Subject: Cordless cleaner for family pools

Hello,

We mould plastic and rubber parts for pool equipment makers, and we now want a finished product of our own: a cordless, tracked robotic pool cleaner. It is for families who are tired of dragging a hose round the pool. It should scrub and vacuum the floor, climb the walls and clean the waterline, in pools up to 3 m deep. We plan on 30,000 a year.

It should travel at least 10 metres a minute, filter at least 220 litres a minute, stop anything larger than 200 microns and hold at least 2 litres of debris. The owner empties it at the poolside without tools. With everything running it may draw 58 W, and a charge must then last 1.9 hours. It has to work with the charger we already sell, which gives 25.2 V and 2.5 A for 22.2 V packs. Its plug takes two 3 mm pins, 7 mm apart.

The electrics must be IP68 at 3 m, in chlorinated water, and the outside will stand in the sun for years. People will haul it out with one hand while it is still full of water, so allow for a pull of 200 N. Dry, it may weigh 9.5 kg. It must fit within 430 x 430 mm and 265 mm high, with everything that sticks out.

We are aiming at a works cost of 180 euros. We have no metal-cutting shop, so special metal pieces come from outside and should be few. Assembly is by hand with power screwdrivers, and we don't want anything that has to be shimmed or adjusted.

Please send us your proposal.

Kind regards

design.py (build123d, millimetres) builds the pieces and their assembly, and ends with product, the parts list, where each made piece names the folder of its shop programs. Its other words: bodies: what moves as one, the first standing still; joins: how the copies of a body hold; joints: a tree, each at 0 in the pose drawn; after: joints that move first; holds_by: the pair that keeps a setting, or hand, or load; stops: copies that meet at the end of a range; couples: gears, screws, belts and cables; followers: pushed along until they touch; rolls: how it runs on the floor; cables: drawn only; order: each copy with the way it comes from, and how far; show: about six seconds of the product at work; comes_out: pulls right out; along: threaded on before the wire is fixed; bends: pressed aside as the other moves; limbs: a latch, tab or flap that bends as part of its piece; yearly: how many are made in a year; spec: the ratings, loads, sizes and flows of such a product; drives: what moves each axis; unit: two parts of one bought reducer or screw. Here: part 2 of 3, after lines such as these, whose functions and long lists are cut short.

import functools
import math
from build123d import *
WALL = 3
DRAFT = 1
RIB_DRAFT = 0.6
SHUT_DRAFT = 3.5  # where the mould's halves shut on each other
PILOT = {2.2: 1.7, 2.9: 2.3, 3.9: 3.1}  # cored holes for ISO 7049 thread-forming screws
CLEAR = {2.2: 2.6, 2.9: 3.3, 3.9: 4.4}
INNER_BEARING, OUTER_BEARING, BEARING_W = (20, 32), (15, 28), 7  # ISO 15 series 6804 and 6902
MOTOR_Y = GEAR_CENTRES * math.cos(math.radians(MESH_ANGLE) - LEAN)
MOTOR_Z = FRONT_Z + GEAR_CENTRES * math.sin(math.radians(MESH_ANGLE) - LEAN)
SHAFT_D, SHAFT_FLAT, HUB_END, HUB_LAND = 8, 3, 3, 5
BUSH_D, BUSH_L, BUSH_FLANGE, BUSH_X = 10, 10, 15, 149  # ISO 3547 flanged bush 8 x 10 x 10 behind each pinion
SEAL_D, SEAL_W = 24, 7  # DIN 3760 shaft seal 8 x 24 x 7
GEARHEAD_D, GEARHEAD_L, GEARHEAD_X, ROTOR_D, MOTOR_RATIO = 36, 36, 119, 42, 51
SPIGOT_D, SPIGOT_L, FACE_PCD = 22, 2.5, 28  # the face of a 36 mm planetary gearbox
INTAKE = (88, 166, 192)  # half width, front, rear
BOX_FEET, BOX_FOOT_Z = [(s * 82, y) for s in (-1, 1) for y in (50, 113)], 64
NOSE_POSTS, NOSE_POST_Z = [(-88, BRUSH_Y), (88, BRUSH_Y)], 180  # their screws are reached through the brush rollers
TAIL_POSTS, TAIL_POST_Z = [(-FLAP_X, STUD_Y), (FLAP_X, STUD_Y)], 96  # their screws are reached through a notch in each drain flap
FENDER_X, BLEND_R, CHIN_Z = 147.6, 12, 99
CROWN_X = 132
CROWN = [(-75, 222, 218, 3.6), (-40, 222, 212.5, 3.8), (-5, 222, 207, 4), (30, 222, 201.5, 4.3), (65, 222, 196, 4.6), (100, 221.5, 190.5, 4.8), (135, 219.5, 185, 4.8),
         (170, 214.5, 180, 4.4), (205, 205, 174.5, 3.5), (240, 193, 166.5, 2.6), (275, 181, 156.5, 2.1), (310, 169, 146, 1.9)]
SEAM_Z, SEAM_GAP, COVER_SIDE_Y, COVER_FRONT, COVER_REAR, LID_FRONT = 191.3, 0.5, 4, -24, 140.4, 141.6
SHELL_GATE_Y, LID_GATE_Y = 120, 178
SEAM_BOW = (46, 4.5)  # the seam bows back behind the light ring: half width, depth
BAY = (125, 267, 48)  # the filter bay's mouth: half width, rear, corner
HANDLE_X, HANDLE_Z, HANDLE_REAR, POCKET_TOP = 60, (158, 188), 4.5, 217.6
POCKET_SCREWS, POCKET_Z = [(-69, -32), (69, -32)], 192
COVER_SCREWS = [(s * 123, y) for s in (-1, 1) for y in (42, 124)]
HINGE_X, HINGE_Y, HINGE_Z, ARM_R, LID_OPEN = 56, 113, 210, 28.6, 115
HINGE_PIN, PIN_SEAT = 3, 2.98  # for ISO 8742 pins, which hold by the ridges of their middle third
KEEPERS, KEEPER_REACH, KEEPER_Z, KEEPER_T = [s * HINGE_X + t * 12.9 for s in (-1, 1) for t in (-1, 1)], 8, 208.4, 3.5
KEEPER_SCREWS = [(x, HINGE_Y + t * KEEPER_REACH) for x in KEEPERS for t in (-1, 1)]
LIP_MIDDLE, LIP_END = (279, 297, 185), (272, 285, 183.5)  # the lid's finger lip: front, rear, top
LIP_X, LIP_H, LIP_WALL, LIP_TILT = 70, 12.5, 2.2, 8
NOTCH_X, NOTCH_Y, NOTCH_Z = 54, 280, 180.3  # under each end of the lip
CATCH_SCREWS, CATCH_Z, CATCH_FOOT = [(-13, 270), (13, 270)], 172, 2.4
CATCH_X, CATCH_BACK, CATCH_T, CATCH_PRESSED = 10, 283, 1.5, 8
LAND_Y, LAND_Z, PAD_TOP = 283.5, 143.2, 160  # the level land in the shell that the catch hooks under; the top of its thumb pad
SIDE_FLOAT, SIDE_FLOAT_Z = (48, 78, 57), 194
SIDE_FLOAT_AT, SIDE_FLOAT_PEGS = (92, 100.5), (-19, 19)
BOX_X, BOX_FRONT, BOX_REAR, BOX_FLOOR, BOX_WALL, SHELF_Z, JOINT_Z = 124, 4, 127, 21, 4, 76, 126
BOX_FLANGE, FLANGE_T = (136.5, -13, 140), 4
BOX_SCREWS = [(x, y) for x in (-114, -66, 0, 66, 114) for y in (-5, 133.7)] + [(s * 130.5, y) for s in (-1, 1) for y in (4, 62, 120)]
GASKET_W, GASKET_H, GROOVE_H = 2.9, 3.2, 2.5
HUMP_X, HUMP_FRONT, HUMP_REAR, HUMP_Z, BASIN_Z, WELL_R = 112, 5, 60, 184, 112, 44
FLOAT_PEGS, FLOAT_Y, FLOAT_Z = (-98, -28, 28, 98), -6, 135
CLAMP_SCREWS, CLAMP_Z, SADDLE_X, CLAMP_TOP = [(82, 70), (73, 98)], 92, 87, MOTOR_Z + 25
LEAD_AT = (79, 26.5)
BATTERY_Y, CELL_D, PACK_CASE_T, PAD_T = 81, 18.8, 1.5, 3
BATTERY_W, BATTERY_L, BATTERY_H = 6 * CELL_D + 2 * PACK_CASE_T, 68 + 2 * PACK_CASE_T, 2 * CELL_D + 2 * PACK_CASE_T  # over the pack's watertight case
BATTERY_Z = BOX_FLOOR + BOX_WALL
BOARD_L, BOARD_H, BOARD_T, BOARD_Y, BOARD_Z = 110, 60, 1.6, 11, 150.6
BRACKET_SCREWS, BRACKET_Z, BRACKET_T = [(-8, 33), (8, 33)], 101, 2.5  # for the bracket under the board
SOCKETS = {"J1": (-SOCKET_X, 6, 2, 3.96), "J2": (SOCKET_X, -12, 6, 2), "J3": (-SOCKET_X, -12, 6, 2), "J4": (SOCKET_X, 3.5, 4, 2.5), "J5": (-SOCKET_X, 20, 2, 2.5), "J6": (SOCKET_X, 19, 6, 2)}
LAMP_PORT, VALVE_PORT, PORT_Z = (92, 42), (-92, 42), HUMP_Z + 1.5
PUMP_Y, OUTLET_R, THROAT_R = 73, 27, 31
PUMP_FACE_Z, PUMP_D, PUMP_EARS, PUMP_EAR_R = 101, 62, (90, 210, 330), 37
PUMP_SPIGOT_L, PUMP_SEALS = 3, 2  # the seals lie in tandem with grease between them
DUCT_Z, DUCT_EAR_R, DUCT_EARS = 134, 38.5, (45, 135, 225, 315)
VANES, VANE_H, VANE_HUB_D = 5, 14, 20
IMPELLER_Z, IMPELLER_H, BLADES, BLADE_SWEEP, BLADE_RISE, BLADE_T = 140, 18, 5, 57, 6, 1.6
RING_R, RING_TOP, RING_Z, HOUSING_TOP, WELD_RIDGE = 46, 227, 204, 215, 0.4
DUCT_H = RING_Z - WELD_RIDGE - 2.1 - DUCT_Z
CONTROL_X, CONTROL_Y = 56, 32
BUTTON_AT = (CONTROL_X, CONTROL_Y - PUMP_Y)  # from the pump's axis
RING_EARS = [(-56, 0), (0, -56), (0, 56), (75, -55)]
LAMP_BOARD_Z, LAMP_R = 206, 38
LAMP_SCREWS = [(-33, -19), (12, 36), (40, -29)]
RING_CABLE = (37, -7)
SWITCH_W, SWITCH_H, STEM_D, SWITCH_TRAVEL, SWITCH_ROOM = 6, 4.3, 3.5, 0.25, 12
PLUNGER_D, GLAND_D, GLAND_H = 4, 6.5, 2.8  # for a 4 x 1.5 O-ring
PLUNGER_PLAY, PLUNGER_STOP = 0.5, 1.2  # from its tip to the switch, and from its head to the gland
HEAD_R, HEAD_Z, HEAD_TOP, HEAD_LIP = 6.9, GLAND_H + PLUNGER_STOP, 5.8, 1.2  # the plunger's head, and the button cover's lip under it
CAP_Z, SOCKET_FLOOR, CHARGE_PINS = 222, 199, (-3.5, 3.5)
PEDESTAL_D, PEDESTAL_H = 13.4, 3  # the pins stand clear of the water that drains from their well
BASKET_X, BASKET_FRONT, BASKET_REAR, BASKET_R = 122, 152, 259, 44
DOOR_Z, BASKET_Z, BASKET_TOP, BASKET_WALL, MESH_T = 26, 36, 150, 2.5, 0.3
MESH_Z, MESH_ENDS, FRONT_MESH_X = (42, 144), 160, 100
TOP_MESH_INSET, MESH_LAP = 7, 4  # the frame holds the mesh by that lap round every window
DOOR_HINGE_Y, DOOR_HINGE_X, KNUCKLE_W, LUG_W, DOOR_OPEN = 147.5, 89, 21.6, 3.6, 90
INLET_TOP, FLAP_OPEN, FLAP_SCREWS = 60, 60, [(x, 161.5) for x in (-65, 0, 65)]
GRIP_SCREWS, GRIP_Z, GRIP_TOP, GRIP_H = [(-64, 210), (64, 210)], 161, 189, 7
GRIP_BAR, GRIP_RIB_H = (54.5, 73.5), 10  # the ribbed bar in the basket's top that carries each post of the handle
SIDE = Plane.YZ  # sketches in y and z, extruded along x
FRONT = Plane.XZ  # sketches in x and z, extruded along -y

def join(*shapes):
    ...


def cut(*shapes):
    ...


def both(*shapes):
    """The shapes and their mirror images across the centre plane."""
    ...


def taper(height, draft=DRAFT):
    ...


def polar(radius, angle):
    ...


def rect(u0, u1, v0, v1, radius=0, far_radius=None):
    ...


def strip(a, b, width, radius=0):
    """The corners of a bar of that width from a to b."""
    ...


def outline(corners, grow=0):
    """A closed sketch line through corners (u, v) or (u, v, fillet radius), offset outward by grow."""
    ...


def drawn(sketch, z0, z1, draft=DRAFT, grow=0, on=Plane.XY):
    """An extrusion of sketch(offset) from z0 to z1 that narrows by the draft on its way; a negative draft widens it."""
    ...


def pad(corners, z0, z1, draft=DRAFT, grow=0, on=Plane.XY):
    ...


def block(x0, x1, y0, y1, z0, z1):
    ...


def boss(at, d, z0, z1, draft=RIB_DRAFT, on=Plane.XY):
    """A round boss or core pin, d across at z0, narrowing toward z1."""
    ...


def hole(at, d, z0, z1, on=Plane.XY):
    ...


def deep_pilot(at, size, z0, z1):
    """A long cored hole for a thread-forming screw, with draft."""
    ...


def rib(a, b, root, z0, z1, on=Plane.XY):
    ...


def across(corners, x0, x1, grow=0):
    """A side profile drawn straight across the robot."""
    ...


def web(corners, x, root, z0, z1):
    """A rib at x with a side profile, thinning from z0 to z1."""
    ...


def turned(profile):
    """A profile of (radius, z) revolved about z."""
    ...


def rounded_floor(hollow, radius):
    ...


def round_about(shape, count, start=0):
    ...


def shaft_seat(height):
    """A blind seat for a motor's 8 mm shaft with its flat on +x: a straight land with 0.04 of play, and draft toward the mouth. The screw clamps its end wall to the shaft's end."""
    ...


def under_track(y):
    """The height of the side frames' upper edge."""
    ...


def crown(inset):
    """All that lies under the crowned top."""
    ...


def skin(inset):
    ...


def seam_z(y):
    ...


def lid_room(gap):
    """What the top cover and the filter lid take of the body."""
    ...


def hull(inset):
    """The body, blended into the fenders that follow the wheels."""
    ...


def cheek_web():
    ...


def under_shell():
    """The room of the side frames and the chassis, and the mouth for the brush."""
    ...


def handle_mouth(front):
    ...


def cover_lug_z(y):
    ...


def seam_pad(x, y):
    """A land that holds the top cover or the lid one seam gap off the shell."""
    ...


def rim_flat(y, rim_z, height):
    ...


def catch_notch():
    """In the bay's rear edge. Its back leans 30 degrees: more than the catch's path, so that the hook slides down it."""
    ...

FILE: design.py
def make_shell():
    half, rear, corner = BAY
    ledge = across([(LID_FRONT, seam_z(LID_FRONT) - WALL), (320, seam_z(320) - WALL), (320, 200), (LID_FRONT, 200)], -160, 160) - pad(rect(-half, half, 100, rear, 0, corner), 130, 210, -DRAFT)
    lugs = [pad(strip((x * 0.95, y), (x * 1.3, y), 12, 5), seam_z(y) + 4, cover_lug_z(y), 2) for x, y in COVER_SCREWS]
    land = pad(rect(-CATCH_X - 5, CATCH_X + 5, LAND_Y, 295), 150, LAND_Z)
    foot = (COVER_FRONT - WALL + taper(222 - HANDLE_Z[1] - 2.5, SHUT_DRAFT), HANDLE_Z[1] + 2.5)
    grip = across([(COVER_FRONT - WALL, 222), foot, (COVER_FRONT + 6, foot[1]), (COVER_FRONT + 6, 222)], -80, 80) & pad(rect(-HANDLE_X + 0.5, HANDLE_X - 0.5, -40, 0), 222, HANDLE_Z[1], RIB_DRAFT)
    posts = [boss(at, 9, 222, NOSE_POST_Z) for at in NOSE_POSTS] + [boss(at, 7, 222, POCKET_Z) for at in POCKET_SCREWS] + [boss(at, 11.4, 152, TAIL_POST_Z) for at in TAIL_POSTS]
    ribs = [pad(strip((138, y), (160, y), 2.6), 200, 95, 0.5) for y in (12, 70, 98, 176, 200)]
    ribs += [rib((x, -60), (x, COVER_FRONT + 3), 2, 222, HANDLE_Z[1] + 0.2) for x in (3.1 + 6.2 * k for k in range(10))]  # their ends serrate the grip's underside
    x, y = NOSE_POSTS[1]
    ribs += [rib((x, -60), (x, y), 2.2, 222, NOSE_POST_Z + 2), rib((POCKET_SCREWS[1][0], y), (140, y), 2.2, 222, POCKET_Z + 1)]
    bend = Vector(half - corner, rear - corner)
    slots = [strip((half + 4.5, 174), (half + 4.5, 184), 3, 1), strip(*(tuple(bend + polar(corner + 5, angle))[:2] for angle in (25, 36)), 3, 1)]
    with BuildPart() as part:
        join(hull(0), *both(across(rim_flat(SHELL_GATE_Y, lambda y: under_track(y) - WALL - 1, 4), FENDER_X - 2, FENDER_X)))  # flats on the rim, one for the gate
        cut(hull(WALL) - [ledge, land, grip, *lugs, *posts, *both(*ribs)])
        cut(under_shell())
        join(*both(cheek_web()))
        cut(lid_room(0), handle_mouth(-70), catch_notch(), *both(*(pad(slot, 145, 170, 0) for slot in slots)))
        join(*both(*(seam_pad(x, y) for x, y in COVER_SCREWS[2:] + [(133, 160), (132, 205)])))
        cut(*(boss(at, 7.4, 152, TAIL_POST_Z + 8) for at in TAIL_POSTS), *(hole(at, PILOT[2.9], TAIL_POST_Z, TAIL_POST_Z + 8) for at in TAIL_POSTS))
        cut(*(deep_pilot(at, 3.9, NOSE_POST_Z, 214) for at in NOSE_POSTS), *(deep_pilot(at, 2.9, POCKET_Z, 217) for at in POCKET_SCREWS), *(hole(at, CLEAR[2.9], 160, 200) for at in COVER_SCREWS))
    return part.part


def ring_ears():
    return [(x, y + PUMP_Y) for x, y in RING_EARS]


def crown_z(x, y):
    (y0, *a), (y1, *b) = next(pair for pair in zip(CROWN, CROWN[1:]) if pair[1][0] >= y)
    middle, edge, power = (p + (q - p) * (y - y0) / (y1 - y0) for p, q in zip(a, b))
    return middle - (middle - edge) * (abs(x) / CROWN_X) ** power


def ahead_of_seam(y):
    half, depth = SEAM_BOW
    return pad([(-160, -60), (160, -60), (160, y), (half, y), (0, y + 1.5 * depth, 100), (-half, y), (-160, y)], 130, 230, 0)


def side_float_pegs():
    x, y = SIDE_FLOAT_AT
    return [(s * x, y + t) for s in (-1, 1) for t in SIDE_FLOAT_PEGS]


def make_top_cover():
    button, cap = (CONTROL_X, CONTROL_Y), (-CONTROL_X, CONTROL_Y)
    inside = [boss(at, 6.8, 222, RING_Z + WALL) for at in ring_ears()] + [boss(at, 6.6, 222, KEEPER_Z) for at in KEEPER_SCREWS] + [boss(button, 33, 222, HOUSING_TOP + 1.5)]
    inside += [rib((s * HINGE_X + t * 11.2, HINGE_Y - KEEPER_REACH + 1), (s * HINGE_X + t * 11.2, HINGE_Y + KEEPER_REACH - 1), 3.4, 222, KEEPER_Z) for s in (-1, 1) for t in (-1, 1)]
    inside += both(rib((HINGE_X - 9, COVER_REAR - 2), (HINGE_X + 9, COVER_REAR - 2), 2.4, 222, HINGE_Z + 4.1))  # the open lid's legs stop on these
    inside += [boss(at, 7, 215, 160) for at in COVER_SCREWS]
    pegs = side_float_pegs()
    inside += [boss(at, 8, 222, SIDE_FLOAT_Z - 14) for at in pegs] + [rib(a, b, 2.2, 222, SIDE_FLOAT_Z) for a, b in (pegs[:2], pegs[2:])]
    inside += [pad(rect(-HANDLE_X - 3, HANDLE_X + 3, -40, HANDLE_REAR + 3.5, 2), 222, POCKET_TOP + 0.2)]  # a land that shuts on the handle pocket's rim
    with BuildPart() as part:
        join(skin(0) & lid_room(SEAM_GAP) & ahead_of_seam(COVER_REAR))
        cut(skin(WALL) - inside)
        join(Pos(0, PUMP_Y) * turned([(40, 219.6), (RING_R + 7, 219.6), (RING_R + 5.5, 222), (RING_R + 2, 223.6), (40, 223.6)]), boss(cap, 35, 218.6, CAP_Z, 12))
        cut(boss((0, PUMP_Y), 2 * RING_R + 0.8, 215, 230, DRAFT), boss(button, 27.4, 214, 230, -DRAFT), boss(cap, 23, 214, 230, -DRAFT), pad(rect(-HANDLE_X, HANDLE_X, -40, HANDLE_REAR, 2), 215, 230, -DRAFT))
        cut(*(pad(rect(-82.5, -78.5, CONTROL_Y + t - 2, CONTROL_Y + t + 2, 0.6), 212, 225, -DRAFT) for t in (-3.7, 3.7)))  # for the charging cap's tether
        cut(*both(pad(rect(HINGE_X - 13.5, HINGE_X + 13.5, HINGE_Y - HINGE_PIN / 2 - 0.15, HINGE_Y + HINGE_PIN / 2 + 0.15), KEEPER_Z - 1, HINGE_Z + HINGE_PIN / 2 + 0.1, RIB_DRAFT)))
        cut(*both(across([(COVER_REAR + 0.1, 216.6), (COVER_REAR + 0.1, 220), (COVER_REAR - 1.2, 220)], HINGE_X - 10, HINGE_X + 10)))  # the lid's arms swing past these chamfers
        pilot = lambda at, mouth: deep_pilot(at, 2.9, mouth, crown_z(*at) - 1.9)
        cut(*(pilot(at, RING_Z + WALL) for at in ring_ears()), *(pilot(at, KEEPER_Z) for at in KEEPER_SCREWS), *both(*(pilot(at, seam_z(at[1])) for at in COVER_SCREWS[:2])))
        cut(*(boss(at, 4.4, SIDE_FLOAT_Z - 14, crown_z(*at) - 2.6) for at in pegs))
    return part.part


def make_side_float():
    width, length, height = SIDE_FLOAT
    with BuildPart() as part:
        join(pad(rect(-width / 2, width / 2, -length / 2, length / 2, 5), -height, 0))
        cut(*(boss((0, y), 6.8, 0, -17, 0.5) for y in SIDE_FLOAT_PEGS))
    return part.part


ARM_TOE = Vector(HINGE_Y, HINGE_Z) + Vector(polar(ARM_R + 7, -LID_OPEN - 9))


def arm_profile():
    """A goose neck: it swings round the top cover's rear edge, and its leg stops against that edge."""
    at = lambda radius, angle: Vector(HINGE_Y, HINGE_Z) + Vector(polar(radius, angle))
    knuckle, outer, top = 3.6, ARM_R + 7, HINGE_Z + 10
    heel = at(ARM_R, -math.degrees(math.acos((knuckle + 0.5) / ARM_R)))
    return Wire([Edge.make_three_point_arc(at(knuckle, 178), at(knuckle, 90), at(knuckle, 1)), Edge.make_line(at(knuckle, 1), heel), Edge.make_three_point_arc(heel, at(ARM_R, -40), at(ARM_R, 0)),
                 *Wire.make_polygon([at(ARM_R, 0), (HINGE_Y + ARM_R, top), (HINGE_Y + outer + 26, top - 5), at(outer, -20)], close=False).edges(),
                 Edge.make_three_point_arc(at(outer, -20), at(outer, -60), ARM_TOE), Edge.make_line(ARM_TOE, at(knuckle, 178))])


def leg_relief(end):
    """Leans the leg's back so that it lies flat under the top cover when the lid is open."""
    back = [(Vector(4.1, -down).rotate(Axis.Z, 90 - LID_OPEN) + Vector(HINGE_Y, HINGE_Z)) for down in (1, ARM_R - 0.1)]
    corners = [(back[0].X, back[0].Y), (back[1].X, back[1].Y), (HINGE_Y - 4.5, HINGE_Z - ARM_R - 0.4), (HINGE_Y + 5, HINGE_Z - ARM_R), (HINGE_Y + 5, back[0].Y)]
    return pad(corners, HINGE_X - 10, end, -RIB_DRAFT, on=SIDE)


def hinge_arm():
    profile = Solid.extrude(Face(SIDE.offset(HINGE_X - 12) * arm_profile()), (24, 0, 0))
    back = hole((HINGE_Y, HINGE_Z), 2 * ARM_R + 5, 0, 100, SIDE) & block(0, 100, HINGE_Y + 4.5, 200, 150, 230)
    grooves = [pad(rect(HINGE_X + t - 2, HINGE_X + t + 2, 90, 180), 218, 170, -RIB_DRAFT) - back for t in (-3.7, 3.7)]
    return (profile & pad(rect(HINGE_X - 9.1, HINGE_X + 9.1, 90, 180), 218, 170, RIB_DRAFT) & crown(WALL / 2)) - [*grooves, leg_relief(HINGE_X + 12)]


def along_lip(section, half):
    """A bar that follows the lip's bow, so far to each side. section(front, rear, top) gives its corners."""
    sizes = lambda x: (middle + (end - middle) * (x / LIP_X) ** 2 for middle, end in zip(LIP_MIDDLE, LIP_END))
    return Solid.make_loft([SIDE.offset(x) * outline(section(*sizes(x))) for x in (-half, -half / 2, 0, half / 2, half)])


def lip_top(y, rear, top):
    return y, top + (y - rear) * math.tan(math.radians(LIP_TILT))


def lip_section(front, rear, top):
    return [(front - 8, top - 11), lip_top(front, rear, top), (rear, top), (rear + 0.3, top - LIP_H - 0.6), (front + 8, top - LIP_H - 1.2)]


def lip_core(beyond):
    """Hollows the lip from behind."""
    section = lambda front, rear, top: [(front + 9.4, top - LIP_H + LIP_WALL + 0.3), lip_top(front + 9.4, rear, top - LIP_WALL), lip_top(rear + beyond, rear, top - LIP_WALL),
                                        (rear + beyond, top - LIP_H + LIP_WALL - taper(beyond))]
    return along_lip(section, LIP_X - LIP_WALL)


def lip_groove():
    """Hollows the lip's front from below, between the notches."""
    section = lambda front, rear, top: [(front + LIP_WALL, top - 14), lip_top(front + LIP_WALL + 0.2, rear, top - LIP_WALL), lip_top(front + 5.7, rear, top - LIP_WALL), (front + 5.9, top - 14)]
    return along_lip(section, NOTCH_X - LIP_WALL)


def lip_notch(end):
    return pad(rect(LIP_END[0] - 10, NOTCH_Y, 140, NOTCH_Z), NOTCH_X, end, -RIB_DRAFT, on=SIDE)


def make_filter_lid():
    ribs = [rib((x, LID_FRONT + (4 if x else 9)), (x, 248), 2.6, 222, 150) - crown(WALL + 5.5) for x in (0, -HINGE_X, HINGE_X, -108, 108)]
    ribs += both(rib((HINGE_X, GRIP_SCREWS[0][1] - 7), (HINGE_X, GRIP_SCREWS[0][1] + 7), 2.6, 222, GRIP_TOP + 0.3))  # these hold the basket down on the intake while the robot climbs
    lip = along_lip(lip_section, LIP_X) - both(lip_notch(LIP_X + 1))
    with BuildPart() as part:
        join((skin(0) & lid_room(SEAM_GAP)) - ahead_of_seam(LID_FRONT), lip)
        cut(skin(WALL) - (ribs + [boss(at, 6.8, 200, CATCH_Z) for at in CATCH_SCREWS]), lip_groove())
        join(*both(hinge_arm()), across(rim_flat(LID_GATE_Y, seam_z, 2.2), 135, 137.4) & lid_room(SEAM_GAP))  # a flat on the rim for the gate
        cut(pad(rect(-CATCH_X - 1, CATCH_X + 1, 140, PAD_TOP + 1, 0, 1.5), -CATCH_BACK, -300, -DRAFT, on=FRONT))  # for the catch's thumb pad
        cut(lip_core(2), hole((HINGE_Y, HINGE_Z), PIN_SEAT, -80, 80, SIDE), *(hole(at, PILOT[2.9], CATCH_Z, crown_z(*at) - 2.6) for at in CATCH_SCREWS))
    return part.part


def scoop(grow):
    """The room for the hand, from the mouth in the front to the one on top."""
    profile = [(-70, HANDLE_Z[0] - 0.2), (HANDLE_REAR - 0.6, HANDLE_Z[0] + 1, 36), (HANDLE_REAR + 0.5, 230), (-70, 230)]
    return across(profile, -80, 80, grow) & pad(rect(-HANDLE_X - 0.2, HANDLE_X + 0.2, -90, 20), 150, 240, -RIB_DRAFT, grow)


POCKET_EDGE = [(-110, 155.2), (-48, 155.2), (-43.6, 167, 30), (-42.4, POCKET_Z), (COVER_FRONT, POCKET_Z), (COVER_FRONT + 1.6, POCKET_TOP), (60, POCKET_TOP), (60, 280), (-110, 280)]


def make_handle_pocket():
    with BuildPart() as part:
        join(scoop(2.5), *both(pad(rect(HANDLE_X, POCKET_SCREWS[1][0] + 5, POCKET_SCREWS[1][1] - 5, POCKET_SCREWS[1][1] + 5, 2), POCKET_Z, POCKET_Z - 2.5)))
        cut(scoop(0), across(POCKET_EDGE, -90, 90))
        cut(*(hole(at, CLEAR[2.9], 180, 200) for at in POCKET_SCREWS))
    return part.part


def make_hinge_keeper():
    with BuildPart() as part:
        join(pad(rect(-3.3, 3.3, -KEEPER_REACH - 3.6, KEEPER_REACH + 3.6, 2), 0, -KEEPER_T, 2))
        cut(*(hole((0, y), CLEAR[2.9], -KEEPER_T, 0) for y in (-KEEPER_REACH, KEEPER_REACH)))
    return part.part


def make_lid_catch():
    """A spring tongue whose level hook reaches 2 under the shell's land, so that no pull opens it. 15 N on the thumb pad lets it go."""
    back, front, root, hook, tip, arm = CATCH_BACK, CATCH_BACK - CATCH_T, CATCH_Z - CATCH_FOOT, LAND_Z - 0.3, LAND_Y + 2.2, PAD_TOP - 11.5
    thumb = [(back, arm + 1.8), (back + 6.7, arm + 1.8, 0.6), (back + 6.4, PAD_TOP), (back + 8.2, PAD_TOP, 0.6), (back + 8.5, arm, 1.5), (back, arm)]
    lead_in = [(back, hook), (tip, hook), (tip, hook - 0.6), (tip - 7.5, hook - 8.1), (tip - 8.6, hook - 7), (front, hook - 2.6)]  # at 45 degrees
    with BuildPart() as part:
        join(*both(pad([(back, root + 1), *thumb, *lead_in, (front, root, 1.5), (front - 3, root), (front - 3, root + 1)], 0, CATCH_X, RIB_DRAFT, on=SIDE)))
        join(*both(pad(rect(CATCH_SCREWS[0][1] - 5, back, root, CATCH_Z), 0, CATCH_SCREWS[1][0] + 5, RIB_DRAFT, 0.14, SIDE)))
        cut(*(hole(at, CLEAR[2.9], root - 1, CATCH_Z + 1) for at in CATCH_SCREWS))
    return part.part


# ---------------------------------------------------------------- sealed box


def tub_body(inset):
    """The tub: a trough for the gearmotors, a well for the battery, two shelves and a deep pocket at each end."""
    top, fall = JOINT_Z + 6, taper(JOINT_Z - BOX_FLOOR)
    side = [(BOX_FRONT, top), (BOX_FRONT + 0.8, SHELF_Z, 25), (34, SHELF_Z, 1), (35, BOX_FLOOR, 7), (BOX_REAR - fall, BOX_FLOOR, 6), (BOX_REAR, top)]
    half = [(BOX_X, top), (BOX_X - 1.5, 39, 6), (97, 39, 6), (96.3, SHELF_Z - 0.2, 1), (65, SHELF_Z - 0.2, 1), (64, BOX_FLOOR - 5)]
    return across(side, -140, 140, -inset) & pad(half + [(-c[0], *c[1:]) for c in half[::-1]], 10, -150, 0, -inset, FRONT)


def flange_plan():
    half, front, rear = BOX_FLANGE
    return rect(-half, half, front, rear, 10)


def gasket_line():
    return rect(-BOX_X + 0.3, BOX_X - 0.3, BOX_FRONT + 0.3, BOX_REAR - 0.3, 5.5)


def seal_seat():
    """Through the end wall, along x: the bore for the gearbox's spigot, then one for the shaft seal, a filling of grease and the side frame's spigot."""
    spigot, mouth = SPIGOT_D / 2 + 0.05, BOX_FLANGE[0]
    return SIDE.location * Pos(MOTOR_Y, MOTOR_Z) * turned([(0, GEARHEAD_X + 0.1), (spigot, GEARHEAD_X + 0.1), (spigot, BOX_X), (SEAL_D / 2, BOX_X), (SEAL_D / 2, mouth - 1), (SEAL_D / 2 + 0.4, mouth), (0, mouth)])


def make_box_tub():
    under, shelf = JOINT_Z - FLANGE_T, SHELF_Z + BOX_WALL
    gearhead = hole((MOTOR_Y, MOTOR_Z), GEARHEAD_D, 60, GEARHEAD_X, SIDE)
    cradles = [web([(7, SHELF_Z + 14), (20, shelf - 1), (36, shelf - 1), (49, shelf - 1), (48.6, MOTOR_Z - 4), (7, MOTOR_Z - 4)], x, 2.4, shelf - 2, MOTOR_Z) - gearhead for x in (SADDLE_X, SADDLE_X + 6)]
    key = pad(rect(GEARHEAD_X - 2.6, BOX_X - 2, MOTOR_Y - 1.6, MOTOR_Y + 1.6), shelf - 1, MOTOR_Z - 12.5, RIB_DRAFT)  # takes the gearhead's torque
    gussets = [web([(wall + s * 1.5, under + 1), (wall - s * 10, under + 1), (wall - s * 10, under - 1), (wall + s * 1.5, under - 16)], x, 2.2, under + 1, under - 17) for wall, s in ((BOX_FRONT, 1), (BOX_REAR, -1)) for x in (16, 44, 88)]
    with BuildPart() as part:
        join(tub_body(0) & block(-150, 150, -20, 150, 0, JOINT_Z), pad(flange_plan(), JOINT_Z, under, 2))
        join(*both(*gussets, boss((MOTOR_Y, MOTOR_Z), SEAL_D + 6.4, BOX_X - 2, BOX_FLANGE[0], DRAFT, SIDE)), *(boss(at, 9.4, under + 1, under - 6) for at in BOX_SCREWS), *(boss(at, 8.8, SHELF_Z, BOX_FOOT_Z) for at in BOX_FEET))
        cut(tub_body(BOX_WALL))
        join(*both(*cradles, key, *(boss(at, 7, shelf - 1, CLAMP_Z) for at in CLAMP_SCREWS)))
        stops = [rib((30, BATTERY_Y + s * (BATTERY_L / 2 + 0.3)), (30, y), 2.2, BATTERY_Z - 1, 50) for s, y in ((-1, 37.5), (1, BOX_REAR - 3))] + [rib((BATTERY_W / 2 + 0.3, y), (61.5, y), 2.2, BATTERY_Z - 1, 50) for y in (62, 100)]
        join(*both(*stops))
        cut(pad(gasket_line(), JOINT_Z, JOINT_Z - GROOVE_H, 2, 2) - pad(gasket_line(), JOINT_Z, JOINT_Z - GROOVE_H, -2, -2), *both(seal_seat()))
        cut(*(hole(at, 5, JOINT_Z, JOINT_Z - 8) for at in BOX_SCREWS), *(hole(at, PILOT[3.9], BOX_FOOT_Z, SHELF_Z) for at in BOX_FEET), *both(*(hole(at, PILOT[2.9], CLAMP_Z, shelf - 0.5) for at in CLAMP_SCREWS)))
    return part.part


def make_gasket():
    with BuildPart() as part:
        join(pad(gasket_line(), 0, GASKET_H, 0, GASKET_W / 2))
        cut(pad(gasket_line(), 0, GASKET_H, 0, -GASKET_W / 2))
        fillet(part.edges().group_by(Axis.Z)[0] + part.edges().group_by(Axis.Z)[-1], 1.3)
    return part.part


def basin(grow):
    """The wet hollow in the box lid from which the pump draws."""
    floor, radius = BASIN_Z - grow, WALL / 2 + grow
    trough, well = pad(rect(-HUMP_X, HUMP_X, HUMP_REAR + 6, BOX_REAR - 9, 8), floor, 200, -DRAFT, grow), boss((0, PUMP_Y), 2 * (WELL_R + grow), floor, 200, -DRAFT)
    return rounded_floor(trough, radius) + rounded_floor(well, radius)


def hump(inset):
    side = [(HUMP_FRONT, JOINT_Z - 10), (HUMP_FRONT + 1.2, HUMP_Z, 5), (HUMP_REAR - 1.2, HUMP_Z, 4), (HUMP_REAR, JOINT_Z - 10)]
    return across(side, -130, 130, -inset) & pad(rect(-HUMP_X, HUMP_X, -10, 80), JOINT_Z - 10, 190, DRAFT, -inset)


def pump_places(radius, angles):
    return [(x, y + PUMP_Y) for x, y in (polar(radius, a) for a in angles)]


LID_TOP = JOINT_Z + FLANGE_T


def socket_hollow():
    step = SOCKET_FLOOR - PEDESTAL_H - 3.5
    return boss((0, 0), 17, HUMP_Z - WALL - 1, step) + boss((0, 0), PEDESTAL_D - 1.6, step, SOCKET_FLOOR - 4)


def socket_well():
    """It drains by a slot, which also keys the charger's plug. A rib stands between the pins."""
    floor = SOCKET_FLOOR - PEDESTAL_H
    pedestal = [boss((0, 0), PEDESTAL_D, floor, SOCKET_FLOOR, DRAFT), rib((0, -5.2), (0, 5.2), 1.4, floor, SOCKET_FLOOR + 4)]
    return boss((0, 0), 17.2, 217, floor, RIB_DRAFT) + rib((0, -7.6), (0, -13), 3.4, 217, floor) - pedestal


SEALS_TOP = PUMP_SPIGOT_L + PUMP_SEALS * SEAL_W


def make_box_lid():
    tower, floor, edge = (-CONTROL_X, CONTROL_Y), BASIN_Z - WALL, BOARD_L / 2
    below, above = block(-150, 150, -20, 150, 90, JOINT_Z + 1), block(-150, 150, -20, 150, JOINT_Z, 200)
    with BuildPart() as part:
        join(pad(flange_plan(), JOINT_Z, FLOAT_Z))
        cut(pad(flange_plan(), LID_TOP, FLOAT_Z + 1, -DRAFT, -1.8))
        join(hump(0) & above, basin(WALL) & below, boss(tower, 22.6, HUMP_Z - 1, 217), boss(VALVE_PORT, 23, HUMP_Z - 1, PORT_Z), boss(LAMP_PORT, 18, HUMP_Z - 1, PORT_Z))
        braces = [web([(y0, LID_TOP - 1), (y1, LID_TOP - 1), (y1, FLOAT_Z), (y0, FLOAT_Z)], x, 2, LID_TOP - 1, FLOAT_Z + 1) for x in (14, 56, 80) for y0, y1 in ((BOX_FLANGE[1] + 1, HUMP_FRONT + 1.5), (BOX_REAR - 10, BOX_FLANGE[2] - 1))]
        braces += [rib((HUMP_X - 1.5, y), (BOX_FLANGE[0] - 1, y), 2, LID_TOP - 1, FLOAT_Z) for y in (18, 44, 80, 102)]
        join(*both(*braces), *(boss((x, FLOAT_Y), 6, LID_TOP - 1, FLOAT_Z + 14) for x in FLOAT_PEGS), *(Pos(*tower) * fin for fin in round_about(rib((10, 0), (15, 0), 2, HUMP_Z - 1, 200), 4, 45)))
        cut(hump(WALL) - basin(WALL), basin(0))
        slot = pad(rect(edge - 3, edge + 2.8, HUMP_FRONT + 2, BOARD_Y + BOARD_T + 2.8), HUMP_Z - 2, JOINT_Z, RIB_DRAFT) - pad(rect(edge - 5, edge + 0.2, BOARD_Y - 0.05, BOARD_Y + BOARD_T + 0.05), BOARD_Z + BOARD_H / 2 + 0.1, JOINT_Z - 1, -0.5)
        prop = rib((SADDLE_X, HUMP_FRONT + 2.5), (SADDLE_X, MOTOR_Y - 2), 2.8, HUMP_Z - WALL + 0.5, CLAMP_TOP + 0.05)  # holds the motor clamp down against the pinion's tooth force
        join(*both(slot, prop), boss((0, PUMP_Y), SEAL_D + 6.4, floor + 1, PUMP_FACE_Z), *(boss(at, 6.8, floor + 1, PUMP_FACE_Z) for at in pump_places(PUMP_EAR_R, PUMP_EARS)), *(boss(at, 6.8, BASIN_Z - 1, DUCT_Z) for at in pump_places(DUCT_EAR_R, DUCT_EARS)))
        join(boss((0, PUMP_Y), SEAL_D + 6.4, BASIN_Z - 1, PUMP_FACE_Z + SEALS_TOP + WALL), *(boss(at, 6.8, floor + 1, BRACKET_Z) for at in BRACKET_SCREWS))  # the seals' mouth stands clear of the grit on the floor
        cut(Pos(*tower) * socket_well(), Pos(*tower) * socket_hollow())
        cut(Pos(0, PUMP_Y, PUMP_FACE_Z) * turned([(0, 0), (SEAL_D / 2 + 0.4, 0), (SEAL_D / 2, 0.6), (SEAL_D / 2, SEALS_TOP), (4.5, SEALS_TOP), (4.5, SEALS_TOP + WALL), (0, SEALS_TOP + WALL)]))
        cut(hole(VALVE_PORT, 12.3, HUMP_Z - WALL, PORT_Z), hole(VALVE_PORT, 17, HUMP_Z, PORT_Z))  # for an M12 valve and its 12 x 2 O-ring
        cut(hole(LAMP_PORT, 10.2, HUMP_Z - WALL, PORT_Z), hole(LAMP_PORT, 13.8, HUMP_Z - WALL, HUMP_Z - WALL + 1.15))  # for an M8 panel socket with an M10 neck, and its 10 x 1.5 O-ring
        cut(*(hole(at, 4.5, JOINT_Z, LID_TOP) for at in BOX_SCREWS), *(hole((tower[0] + x, tower[1]), 2.97, SOCKET_FLOOR - 5, SOCKET_FLOOR + 1) for x in CHARGE_PINS), *(boss((x, FLOAT_Y), 2.8, FLOAT_Z + 14, LID_TOP) for x in FLOAT_PEGS))
        cut(*(hole(at, PILOT[2.9], PUMP_FACE_Z, floor + 0.5) for at in pump_places(PUMP_EAR_R, PUMP_EARS) + BRACKET_SCREWS), *(deep_pilot(at, 2.9, DUCT_Z, BASIN_Z + 1) for at in pump_places(DUCT_EAR_R, DUCT_EARS)))
    return part.part


def make_float():
    side = [(-22.4, FLOAT_Z), (HUMP_FRONT - 0.6, FLOAT_Z), (HUMP_FRONT - 1.6, 168, 2), (-10, 168, 3), (-21.7, 155, 3)]
    with BuildPart() as part:
        join(across(side, -120, 120) & pad(rect(-HUMP_X, HUMP_X, -40, 20), FLOAT_Z, 170, 2))
        cut(scoop(4.5), *(boss((x, FLOAT_Y), 5.6, FLOAT_Z, 170, 0.5) for x in FLOAT_PEGS))
    return part.part


CLAMP_INNER, CLAMP_OUTER, CLAMP_FRONT, CLAMP_REAR = 47, 92.8, 16.7, 112
CLAMP_HOOD = [(8, CLAMP_Z - 10), (MOTOR_Y + 23.2, CLAMP_Z - 10), (MOTOR_Y + 22.5, CLAMP_TOP - 2.5, 22.4), (8, CLAMP_TOP - 2.5)]


def clamp_plan():
    """The hood is open to the front and outward; the mould's halves shut there."""
    return pad(rect(CLAMP_INNER, 120, 0, CLAMP_REAR), CLAMP_Z, 140, RIB_DRAFT) & pad(rect(30, CLAMP_OUTER, CLAMP_FRONT, 130), CLAMP_Z, 140, SHUT_DRAFT)


@functools.cache
def make_left_motor_clamp():
    inner, outer, front, plan = CLAMP_INNER, CLAMP_OUTER, CLAMP_FRONT, clamp_plan()
    back = GEARHEAD_X - GEARHEAD_L
    saddles = [rib((x, front - 1), (x, MOTOR_Y + 24), root, 130, MOTOR_Z + 4) - hole((MOTOR_Y, MOTOR_Z), d, 60, 100, SIDE) for x, root, d in ((back - 1.3, 2.4, 27), (SADDLE_X, 2.6, GEARHEAD_D))]
    with BuildPart() as part:
        join(across(CLAMP_HOOD, 40, 100, 2.5) & plan, plan & block(40, 100, MOTOR_Y + 23, 120, CLAMP_Z, CLAMP_Z + 2.5))
        cut((across(CLAMP_HOOD, 40, 100) & pad(rect(inner + 3, outer + 20, 0, 120), CLAMP_Z - 1, 140, RIB_DRAFT)) - saddles)
        join(rib((inner + 1.8, 62), (inner + 1.8, 100), 2.8, CLAMP_Z + 1, BATTERY_Z + BATTERY_H + PAD_T - 1), boss(LEAD_AT, 10.6, MOTOR_Z + 23, MOTOR_Z + 29))
        cut(boss(LEAD_AT, 6.5, MOTOR_Z + 5, MOTOR_Z + 30, DRAFT), *(hole(at, CLEAR[2.9], CLAMP_Z, CLAMP_Z + 3) for at in CLAMP_SCREWS))
        cut(rib((LEAD_AT[0] - 0.5, front - 1), (LEAD_AT[0] - 0.5, LEAD_AT[1]), 3.2, MOTOR_Z + 5, MOTOR_Z + 30))  # the leads go in by this slit, with their plug on
    return part.part


def make_right_motor_clamp():
    return mirror(make_left_motor_clamp(), Plane.YZ)


BATTERY_PAD = rect(-8, 8, -20, 20, 1)


def make_battery_pad():
    with BuildPart() as part:
        extrude(Face(outline(BATTERY_PAD)), PAD_T, dir=(0, 0, 1))
    return part.part


def make_main_board():
    with BuildPart() as part:
        with BuildSketch():
            RectangleRounded(BOARD_L, BOARD_H, 1)
            x, up, ways, pitch = SOCKETS["J1"]
            with Locations((0.6 - x, up)), GridLocations(0, pitch, 1, ways):
                Circle(0.85, mode=Mode.SUBTRACT)  # the battery connector's posts
        extrude(amount=BOARD_T)
    return part.part


def make_board_bracket():
    """Its two forks shut the main board into the lid's slots, and take up the play of its lower edge."""
    seat, rear = BOARD_Z - BOARD_H / 2, BOARD_Y + BOARD_T
    fork = [(BOARD_Y - 1.7, BRACKET_Z - 1), (26, BRACKET_Z - 1), (rear + 2.2, seat + 3.5), (rear + 0.7, seat + 3.5), (rear + 0.03, seat + 2), (rear + 0.03, seat),
            (BOARD_Y - 0.03, seat), (BOARD_Y - 0.03, seat + 2), (BOARD_Y - 0.6, seat + 3.5), (BOARD_Y - 1.4, seat + 3.5)]
    x, y = BRACKET_SCREWS[1]
    with BuildPart() as part:
        join(pad(rect(-x - 4.5, x + 4.5, BOARD_Y - 1.8, y + 4.5, 2), BRACKET_Z - BRACKET_T, BRACKET_Z), *both(web(fork, x, 2.2, BRACKET_Z - 1, seat + 4)))
        cut(*(hole(at, CLEAR[2.9], BRACKET_Z - BRACKET_T, BRACKET_Z) for at in BRACKET_SCREWS))
    return part.part


# Knurled where it sits in the socket's floor
CHARGING_PIN = [(0, -8), (1.2, -8), (1.5, -7.5), (1.5, 0), (2.2, 0), (2.2, 1.4), (1.5, 1.4), (1.5, 8.3), (1, 9), (0, 9)]


def make_charging_pin():
    with BuildPart() as part:
        join(turned(CHARGING_PIN))
    return part.part


# ---------------------------------------------------------------- pump, light ring and controls


def blade(low, high, reach=THROAT_R - 0.8):
    """A screw blade: what lies between two heights over its middle surface."""
    rise = lambda t: (IMPELLER_H - BLADE_RISE) / 2 + BLADE_RISE * t
    return Solid.make_loft([(FRONT * outline(rect(6, reach, rise(k / 6) + low, rise(k / 6) + high))).rotate(Axis.Z, -BLADE_SWEEP * k / 6) for k in range(7)])


def make_impeller():
    with BuildPart() as part:
        join(*(boss((0, 0), 15, IMPELLER_H / 2, end) for end in (0, IMPELLER_H)), *round_about(blade(-BLADE_T / 2, BLADE_T / 2), BLADES))
        cut(*shaft_seat(IMPELLER_H))
    return part.part


def make_pump_duct():
    top = DUCT_H
    with BuildPart() as part:
        join(turned([(THROAT_R + 3, 0), (DUCT_EAR_R + 1.5, 0), (DUCT_EAR_R + 1.4, 2.5), (THROAT_R + 3.6, 2.5), (THROAT_R + 2.6, 6), (THROAT_R + 2.3, 26), (OUTLET_R + 2.4, top), (OUTLET_R, top), (THROAT_R - 0.2, 26), (THROAT_R + 0.1, 4, 5)]))
        join(*(boss(polar(DUCT_EAR_R, a), 8, 0, 2.5, DRAFT) for a in DUCT_EARS))
        join(*(rib(polar(THROAT_R + 4, a + t), polar(DUCT_EAR_R + 1, a + t), 2, 1, BASIN_Z - DUCT_Z + 2) for a in DUCT_EARS for t in (22.5, 45, 67.5)))  # guard slats
        hub = boss((0, 0), VANE_HUB_D, top, top - VANE_H) - boss((0, 0), VANE_HUB_D - 3.6, top, top - VANE_H, -RIB_DRAFT)
        join(hub, *round_about(rib(polar(VANE_HUB_D / 2 - 0.9, 0), polar(OUTLET_R + 1.8, 25), 1.6, top, top - VANE_H), VANES))  # guide vanes
        cut(*(hole(polar(DUCT_EAR_R, a), CLEAR[2.9], 0, 3) for a in DUCT_EARS))
    return part.part


def keyhole(z0, z1, draft, grow):
    """The plan of the light ring's housing: a disc with an arm out to the button."""
    return boss((0, 0), 2 * (RING_R + 2.5 + grow), z0, z1, draft) + pad(strip((20, -14.65), BUTTON_AT, 33.6), z0, z1, draft, grow) + boss(BUTTON_AT, 34 + 2 * grow, z0, z1, draft)

def energy_directors():
    """A 90 degree ridge on each of the light ring's two weld faces. The ultrasonic weld melts them and shuts the seams; the base is drawn on them unmelted"""
    tip = RING_Z - WELD_RIDGE
    rim = keyhole(RING_Z, tip, 45, -0.6) - keyhole(RING_Z, tip, -45, -1.6)
    return [rim, turned([(OUTLET_R + 0.5, RING_Z), (OUTLET_R + 0.5 + WELD_RIDGE, tip), (OUTLET_R + 1.5 - WELD_RIDGE, tip), (OUTLET_R + 1.5, RING_Z)])]


def make_light_ring():
    board_top, bar = LAMP_BOARD_Z + BOARD_T, lambda a, b: rib(a, b, 1.7, RING_TOP - 4.5, RING_TOP - 0.5)
    with BuildPart() as part:
        join(keyhole(RING_Z, HOUSING_TOP, DRAFT, 0), turned([(0, HOUSING_TOP - 1), (RING_R + 0.1, HOUSING_TOP - 1), (RING_R - 0.1, RING_TOP, 1.5), (35, RING_TOP), (OUTLET_R, RING_TOP - 0.4), (0, RING_TOP - 0.4)]))
        join(*(pad(strip((x * 0.8, y * 0.8), (x + 5 * x / math.hypot(x, y), y + 5 * y / math.hypot(x, y)), 10, 4.5), RING_Z, RING_Z + WALL) for x, y in RING_EARS))
        inside = [boss((0, 0), 2 * OUTLET_R + 4, RING_Z, RING_TOP, -RIB_DRAFT), boss(BUTTON_AT, SWITCH_ROOM + 3.2, HOUSING_TOP, board_top), *(boss(at, 5.4, RING_TOP, board_top) for at in LAMP_SCREWS)]
        inside += round_about(rib((OUTLET_R + 1, 0), (RING_R - 1, 0), 1.3, RING_TOP, RING_TOP - 8), 6, 20)
        cut((keyhole(RING_Z, HOUSING_TOP - 2.2, DRAFT, -2.2) + boss((0, 0), 2 * RING_R - 4.2, RING_Z, RING_TOP - 2.4, DRAFT)) - inside)
        cut(boss((0, 0), 2 * OUTLET_R, RING_Z, RING_TOP, RIB_DRAFT), boss(BUTTON_AT, SWITCH_ROOM, board_top, HOUSING_TOP - 2.2), hole(BUTTON_AT, PLUNGER_D + 0.2, board_top, HOUSING_TOP))
        join(Pos(*BUTTON_AT, HOUSING_TOP) * turned([(GLAND_D / 2, 0), (4.8, 0), (4.7, GLAND_H), (GLAND_D / 2 + 0.3, GLAND_H), (GLAND_D / 2, GLAND_H - 0.3)]))  # the gland of the button's O-ring
        join(*energy_directors())
        join(bar((-28, 0), (28, 0)), bar((0, -28), (0, 28)), *(bar((-15.3, y), (15.3, y)) for y in (-9.5, 9.5)), *(bar(polar(18, a), polar(28, a)) for a in (35, 145, 215, 325)),
             boss((0, 0), 37.7, RING_TOP - 4.5, RING_TOP - 0.5) - boss((0, 0), 34.3, RING_TOP - 4.5, RING_TOP - 0.5, -RIB_DRAFT))
        cut(*(hole(at, CLEAR[2.9], RING_Z, RING_Z + WALL) for at in RING_EARS), *(hole(at, PILOT[2.2], board_top, board_top + (5.6 if math.hypot(*at) > RING_R else 15)) for at in LAMP_SCREWS))
    return part.part


def cable_cup():
    return boss((0, 0), 6.4, RING_Z - 7, RING_Z - 2, DRAFT)


def make_ring_base():
    with BuildPart() as part:
        join(keyhole(RING_Z, RING_Z - 2, 2, 0), keyhole(RING_Z, RING_Z + 1.4, 3, -2.35) - keyhole(RING_Z, RING_Z + 1.4, -3, -3.6))
        join(boss(RING_CABLE, 9.8, RING_Z - 1, RING_Z - 7))
        cut(hole((0, 0), 2 * OUTLET_R, RING_Z - 2, RING_Z), hole(RING_CABLE, 4.1, RING_Z - 7, RING_Z), Pos(*RING_CABLE) * cable_cup())
    return part.part


def make_lamp_board():
    with BuildPart() as part:
        with BuildSketch() as plan:
            Circle(RING_R - 1)
            add(Face(outline(strip((20, -14.65), BUTTON_AT, 20))))
            with Locations(BUTTON_AT):
                Circle(10)
            fillet([v for v in plan.vertices() if abs(math.hypot(v.X, v.Y) - RING_R + 1) < 0.01 and v.Y < -1], 2)
            Circle(OUTLET_R + 3, mode=Mode.SUBTRACT)
            with Locations(*LAMP_SCREWS):
                Circle(1.2, mode=Mode.SUBTRACT)
        extrude(amount=BOARD_T)
    return part.part


def make_button_cover():
    """Silicone of 60 Shore A. It is buttoned over the plunger's head, and its web draws the plunger back through the O-ring."""
    mouth, foot = HEAD_R - HEAD_LIP, HEAD_Z - 1.4
    with BuildPart() as part:
        join(turned([(12, 0), (16, 0), (16, 2), (13.4, 2), (13.2, 6.6, 1), (9.4, 6.8), (8.8, 7.6, 0.6), (0, 7.9), (0, HEAD_TOP), (HEAD_R, HEAD_TOP), (HEAD_R, HEAD_Z), (mouth, HEAD_Z), (mouth + 0.6, foot),
                     (8.6, foot), (9, 5), (11.8, 4.8)]))
        cut(*round_about(pad(rect(11, 17, -1.3, 1.3), 0, 1, 5), 3))  # water gets under the cover, so that the depth doesn't press the button
    return part.part


def make_button_plunger():
    """Its pin passes an O-ring to the dry switch; 3 m of water press on it with 0.4 N. The lamp board's arm gives under a hard push, until the head lands on the gland."""
    tip, pin, shoulder = LAMP_BOARD_Z + BOARD_T + SWITCH_H + PLUNGER_PLAY - HOUSING_TOP, PLUNGER_D / 2, GLAND_H + 0.2
    with BuildPart() as part:
        join(turned([(0, tip), (pin - 0.4, tip), (pin, tip + 0.6), (pin, shoulder), (3, shoulder), (3.05, HEAD_Z), (HEAD_R, HEAD_Z), (HEAD_R, HEAD_TOP - 0.4), (HEAD_R - 0.4, HEAD_TOP),
                     (1.1, HEAD_TOP), (1, 0), (0, 0)]))
    return part.part


def make_charging_cap():
    beads = [point for z in (-12, -8) for point in ((8.4, z - 1.6), (9.3, z, 0.8), (8.4, z + 1.6))]
    mouth, bore = SOCKET_FLOOR - PEDESTAL_H + 0.4 - CAP_Z, PEDESTAL_D / 2 - 0.35  # the sleeve seals on the pins' pedestal, and the beads hold it in the well
    with BuildPart() as part:
        join(turned([(bore + 0.5, mouth), (8, mouth), (8.35, mouth + 0.6), *beads, (8.4, 0), (16, 0), (16, 2, 0.8), (4.6, 2.8, 1.5), (4.6, 12, 1), (9.6, 12, 0.6), (9.6, 16, 1.2), (0, 16), (0, -1), (bore - 0.4, -1), (bore, mouth + 0.6)]))
        join(pad(rect(-21.7, -12, -4.5, 4.5, 2), 0, 2, 0))
    return part.part


# ---------------------------------------------------------------- filter basket


def basket_plan(inset=0, grow=0):
    return rect(-BASKET_X - grow, BASKET_X + grow, BASKET_FRONT - grow, BASKET_REAR + grow, 6 - inset, BASKET_R - inset)


def basket_body(inset):
    """Its corners keep their radius all the way up, so that flat mesh lies on them."""
    return drawn(lambda grow: outline(basket_plan(inset, grow)), BASKET_Z, BASKET_TOP - inset, RIB_DRAFT, -inset)


WINDOW_ROWS = [(46, 88), (98, 140)]


def wall_windows(way, reach=1):
    """The mesh windows that one slide of the mould forms, out to so far beyond the wall."""
    if way in ("+X", "-X"):
        cutters = [pad(rect(164, 208, *row, 3), BASKET_X - 6, BASKET_X + reach, -DRAFT, on=SIDE) for row in WINDOW_ROWS]
        return cutters if way == "+X" else both(*cutters)[2:]
    if way == "-Y":
        return both(*(pad(rect(*column, *row, 3), -BASKET_FRONT - 6, -BASKET_FRONT + reach, -DRAFT, on=FRONT) for column in ((5, 68), (DOOR_HINGE_X - 7, DOOR_HINGE_X + 7)) for row in WINDOW_ROWS))
    spans = [(17, 66, *WINDOW_ROWS[0]), (6, 66, *WINDOW_ROWS[1]), *((80, 110, *row) for row in WINDOW_ROWS)]
    return both(*(pad(rect(*span, 3), -BASKET_REAR + 26, -BASKET_REAR - reach, -DRAFT, on=FRONT) for span in spans))


def top_windows():
    """The rear corner windows follow the mesh's edge, one lap inside it."""
    side, rear = BASKET_X - TOP_MESH_INSET - MESH_LAP, BASKET_REAR - TOP_MESH_INSET - MESH_LAP
    window = lambda plan: pad(plan, BASKET_TOP - 4, BASKET_TOP + 1, -2)
    inner, outer = GRIP_BAR
    corner = window(rect(outer, BASKET_X, 220, BASKET_REAR, 2)) & window(rect(0, side, 0, rear, 0, BASKET_R - TOP_MESH_INSET - MESH_LAP))
    return both(window(rect(5, inner, 163, 200, 2)), window(rect(outer, side, 163, 200, 2)), window(rect(5, inner, 220, rear, 2)), corner)


def door_pin_hole(d, end):
    return hole((DOOR_HINGE_Y, BASKET_Z), d, DOOR_HINGE_X - KNUCKLE_W / 2 - LUG_W - 1, end, SIDE)


def hinge_lug(x):
    """An eye for the door's pin, and a gusset that leads its load up the front wall."""
    eye = across(rect(DOOR_HINGE_Y - 4, DOOR_HINGE_Y + 4, BASKET_Z - 4, BASKET_Z, 3.9, 0), x - LUG_W / 2, x + LUG_W / 2)
    gusset = [(DOOR_HINGE_Y - 4, BASKET_Z), (DOOR_HINGE_Y + 4, BASKET_Z), (DOOR_HINGE_Y + 4, BASKET_Z + 0.4), (BASKET_FRONT + 2, BASKET_Z + 0.4), (BASKET_FRONT + 2, 135), (BASKET_FRONT, 135)]
    return eye + web(gusset, x, LUG_W, BASKET_Z, 140)


def make_basket():
    back = BASKET_REAR
    lugs = [hinge_lug(DOOR_HINGE_X + t * ((KNUCKLE_W + LUG_W) / 2 + 0.4)) for t in (-1, 1)]
    guard = pad(rect(-13.5, 13.5, BASKET_Z + 2, 90, 0, 3), -back + 2, -back - 4, 2, on=FRONT) - pad(rect(-11.5, 11.5, BASKET_Z, 88, 0, 1), -back + 2, -back - 4, -2, on=FRONT)
    barb = across([(back - 1, 52), (back + 1.6, 56), (back + 1.6, 57.5), (back - 1, 57.6)], -4.5, 4.5)
    foot, crest, y = BASKET_TOP - 0.5, BASKET_TOP + GRIP_RIB_H, GRIP_SCREWS[0][1]
    ribs = [web([(BASKET_FRONT + 2.5, foot), (back - 2.5, foot), (back - 3, foot + 2), (y + 10, crest), (y - 10, crest), (BASKET_FRONT + 3, foot + 2)], x, 2, foot, crest) for x in (GRIP_BAR[0] + 1.6, GRIP_BAR[1] - 1.6)]
    with BuildPart() as part:
        join(basket_body(0), guard, barb, *both(*lugs, *ribs), *(boss(at, 7, BASKET_TOP - 1, GRIP_Z) for at in GRIP_SCREWS))
        cut(basket_body(BASKET_WALL), *top_windows(), *(window for way in ("+X", "-X", "+Y", "-Y") for window in wall_windows(way)))
        cut(make_filter_mesh(), make_front_mesh(), make_top_mesh())
        cut(*both(door_pin_hole(HINGE_PIN + 0.25, BASKET_X)), *(hole(at, PILOT[2.9], GRIP_Z, BASKET_TOP) for at in GRIP_SCREWS))
    return part.part


def mesh_panel(half, front, rear):
    """The mesh lies on the mould's core, and so flush in the frame's inner face."""
    with BuildPart() as part:
        join(basket_body(BASKET_WALL - MESH_T) & block(-half, half, front, rear, *MESH_Z))
        cut(basket_body(BASKET_WALL))
    return part.part


def make_filter_mesh():
    """One flat strip round both sides and the back."""
    return mesh_panel(BASKET_X, MESH_ENDS, BASKET_REAR)


def make_front_mesh():
    return mesh_panel(FRONT_MESH_X, BASKET_FRONT, MESH_ENDS)


TOP_MESH = basket_plan(0, -TOP_MESH_INSET)[:2] + basket_plan(TOP_MESH_INSET, -TOP_MESH_INSET)[2:]


def make_top_mesh():
    with BuildPart() as part:
        join(pad(TOP_MESH, BASKET_TOP - BASKET_WALL, BASKET_TOP - BASKET_WALL + MESH_T, 0))
    return part.part


LATCH_KNEE, LATCH_TIP = (BASKET_REAR + 2.2, 61), (BASKET_REAR + 6.8, 70)  # the tab flares 6 off the wall, for a fingertip


def latch_window():
    return pad(rect(-5, 5, 50, 57.7), -BASKET_REAR + 1, -BASKET_REAR - 8, -DRAFT, on=FRONT)


def make_basket_door():
    half, ahead, behind = INTAKE
    inlet, floor, back = rect(-half, half, ahead, behind, 5), DOOR_Z + BASKET_WALL, BASKET_REAR
    stop = BASKET_Z + BASKET_FRONT - DOOR_HINGE_Y  # the knuckle's flat top meets the basket when the door hangs open
    knuckle = across([(DOOR_HINGE_Y - 4.4, BASKET_Z - 3.6, 3.4), (BASKET_FRONT + 1, BASKET_Z - 5), (BASKET_FRONT + 1, BASKET_Z - 0.4), (DOOR_HINGE_Y + 3.8, BASKET_Z - 0.4), (DOOR_HINGE_Y + 3.7, stop, 3.9), (DOOR_HINGE_Y - 4.3, stop)],
                     DOOR_HINGE_X - KNUCKLE_W / 2, DOOR_HINGE_X + KNUCKLE_W / 2)
    tab = [LATCH_KNEE, LATCH_TIP, (LATCH_TIP[0] - 1.4, LATCH_TIP[1] + 0.8), (back + 0.6, LATCH_KNEE[1] + 0.4)]
    latch = across([(back - 1, DOOR_Z + 3), (back + 2.4, DOOR_Z + 5), *tab, (back + 0.3, BASKET_Z - 0.3), (back - 1, BASKET_Z - 0.3)], -12, 12) & pad(rect(-10.5, 10.5, 240, 280), DOOR_Z, 75, RIB_DRAFT)
    with BuildPart() as part:
        join(pad(basket_plan(), BASKET_Z, DOOR_Z), *both(knuckle), latch)
        cut(rounded_floor(pad(basket_plan(), BASKET_Z, floor, DRAFT, -BASKET_WALL), BASKET_WALL / 2))
        join(*both(*(rib((DOOR_HINGE_X + t, BASKET_FRONT + 1.5), (DOOR_HINGE_X + t, end), 2.2, floor - 1, BASKET_Z - 1) for t, end in ((-8, ahead - 1), (8, 205)))))
        join(pad(inlet, floor - 1, INLET_TOP, DRAFT, 2.2), *(pad(rect(x - 3.6, x + 3.6, y - 3.6, ahead - 0.3, 3.5, 0), floor - 1, INLET_TOP, RIB_DRAFT) for x, y in FLAP_SCREWS))
        cut(pad(inlet, DOOR_Z, INLET_TOP, DRAFT), latch_window(), *(hole(at, PILOT[2.9], INLET_TOP, INLET_TOP - 10) for at in FLAP_SCREWS), *(boss(at, 4, DOOR_Z, INLET_TOP - 12) for at in FLAP_SCREWS))
        cut(*both(door_pin_hole(PIN_SEAT, BASKET_X)))
    return part.part


FLAP_T, FLAP_ROOT_T, FLAP_RIB_H, FLAP_RIB_PITCH = 1, 3, 5, 12


def make_inlet_flap():
    """Ribs bridge the inlet, so that a hull full of water sags it by about 1 mm; it hinges between them and its thick root."""
    half, front, rear, screws_y = INTAKE[0] + 3, FLAP_SCREWS[0][1] - 5, INTAKE[2] + 3, FLAP_SCREWS[0][1]
    bridge = [(INTAKE[1] + 2.5, FLAP_T / 2), (INTAKE[1] + 7, FLAP_RIB_H), (rear - 2.5, FLAP_RIB_H), (rear - 0.5, FLAP_T / 2)]
    with BuildPart() as part:
        join(pad(rect(-half, half, front, rear, 3), 0, FLAP_T), pad(rect(-half, half, front, screws_y + 3, 3, 0), 0, FLAP_ROOT_T))
        join(*(web(bridge, k * FLAP_RIB_PITCH, 2.2, FLAP_T / 2, FLAP_RIB_H + 1) for k in range(-7, 8)))
        cut(*(hole(at, CLEAR[2.9], 0, FLAP_ROOT_T) for at in FLAP_SCREWS))
    return part.part


def make_basket_handle():
    x, y = GRIP_SCREWS[1]
    plan = rect(-x - 7.5, x + 7.5, y - 7.5, y + 7.5, 3)
    with BuildPart() as part:
        join(pad(plan, GRIP_TOP - GRIP_H, GRIP_TOP, 2))
        fillet(part.edges().group_by(Axis.Z)[-1], 1.5)
        cut(pad(plan, GRIP_TOP - GRIP_H, GRIP_TOP - 2.5, 2, -2.2))
        join(*both(boss((x, y), 12.6, GRIP_TOP - 2, BASKET_TOP + 0.2)))
        cut(*(shape for at in GRIP_SCREWS for shape in (boss(at, 7.6, GRIP_TOP, GRIP_Z + 2.5), boss(at, 7.3, BASKET_TOP, GRIP_Z), hole(at, CLEAR[2.9], GRIP_Z, GRIP_Z + 3))))
    return part.part


# ---------------------------------------------------------------- bought parts


def pan_screw(d, length, head_d, head_h, point):
    with BuildPart() as part:
        join(turned([(0, -length), (d / 2 - min(point, 0.4 * d), -length), (d / 2, point - length), (d / 2, 0), (head_d / 2, 0), (head_d / 2, 0.55 * head_h), (0.33 * head_d, head_h), (0, head_h)]))
        cut(*round_about(block(-0.1 * d, 0.24 * head_d, -0.1 * d, 0.1 * d, 0.35 * head_h, head_h), 4))
    return part.part


def tapping_screw(d, length):
    return pan_screw(d, length, 1.9 * d, 0.83 * d, 0.8 * d)


def machine_screw(length):
    return pan_screw(4, length, 8, 3.1, 0.48)


def bush(bore, outside, z0, z1):
    with BuildPart() as part:
        join(turned([(bore / 2, z0), (outside / 2, z0), (outside / 2, z1), (bore / 2, z1)]))
    return part.part


def bearing_rings(bore, outside):
    return bush(bore, bore + 4.2, 0, BEARING_W), bush(bore + 4.5, outside, 0, BEARING_W)


def dowel(length):
    with BuildPart() as part:
        Cylinder(HINGE_PIN / 2, length, align=(Align.CENTER, Align.CENTER, Align.MIN))
        chamfer(part.edges().filter_by(GeomType.CIRCLE), 0.3)
    return part.part


def make_shaft_seal():
    """The sprung lip faces the water, at +z; grease lies between it and the second lip."""
    r, h, w = SHAFT_D / 2, (SEAL_D - SHAFT_D) / 2, SEAL_W
    case = [(0.93, 0), (1, 0.1), (1, 0.9), (0.93, 1), (0.76, 1), (0.72, 0.95), (0.72, 0.28)]
    lip = [(0.3, 0.28), (0.25, 0.42), (0.3, 0.56), (0.4, 0.62), (0.4, 0.72), (0.36, 0.88), (0.3, 0.95), (0.23, 0.95), (0, 0.72), (0.16, 0.3), (0, 0.1), (0.05, 0.02), (0.2, 0.1), (0.24, 0)]
    with BuildPart() as part:
        join(turned([(r + a * h, b * w) for a, b in case + lip]))
    return part.part


def make_shaft_bush():
    bore, outside, flange = SHAFT_D / 2 + 0.03, BUSH_D / 2, BUSH_FLANGE / 2
    with BuildPart() as part:
        join(turned([(bore, 1 - BUSH_L), (outside - 0.45, 1 - BUSH_L), (outside, 1.8 - BUSH_L), (outside, 0), (flange, 0), (flange, 1), (bore + 0.3, 1), (bore, 0.7)]))
    return part.part
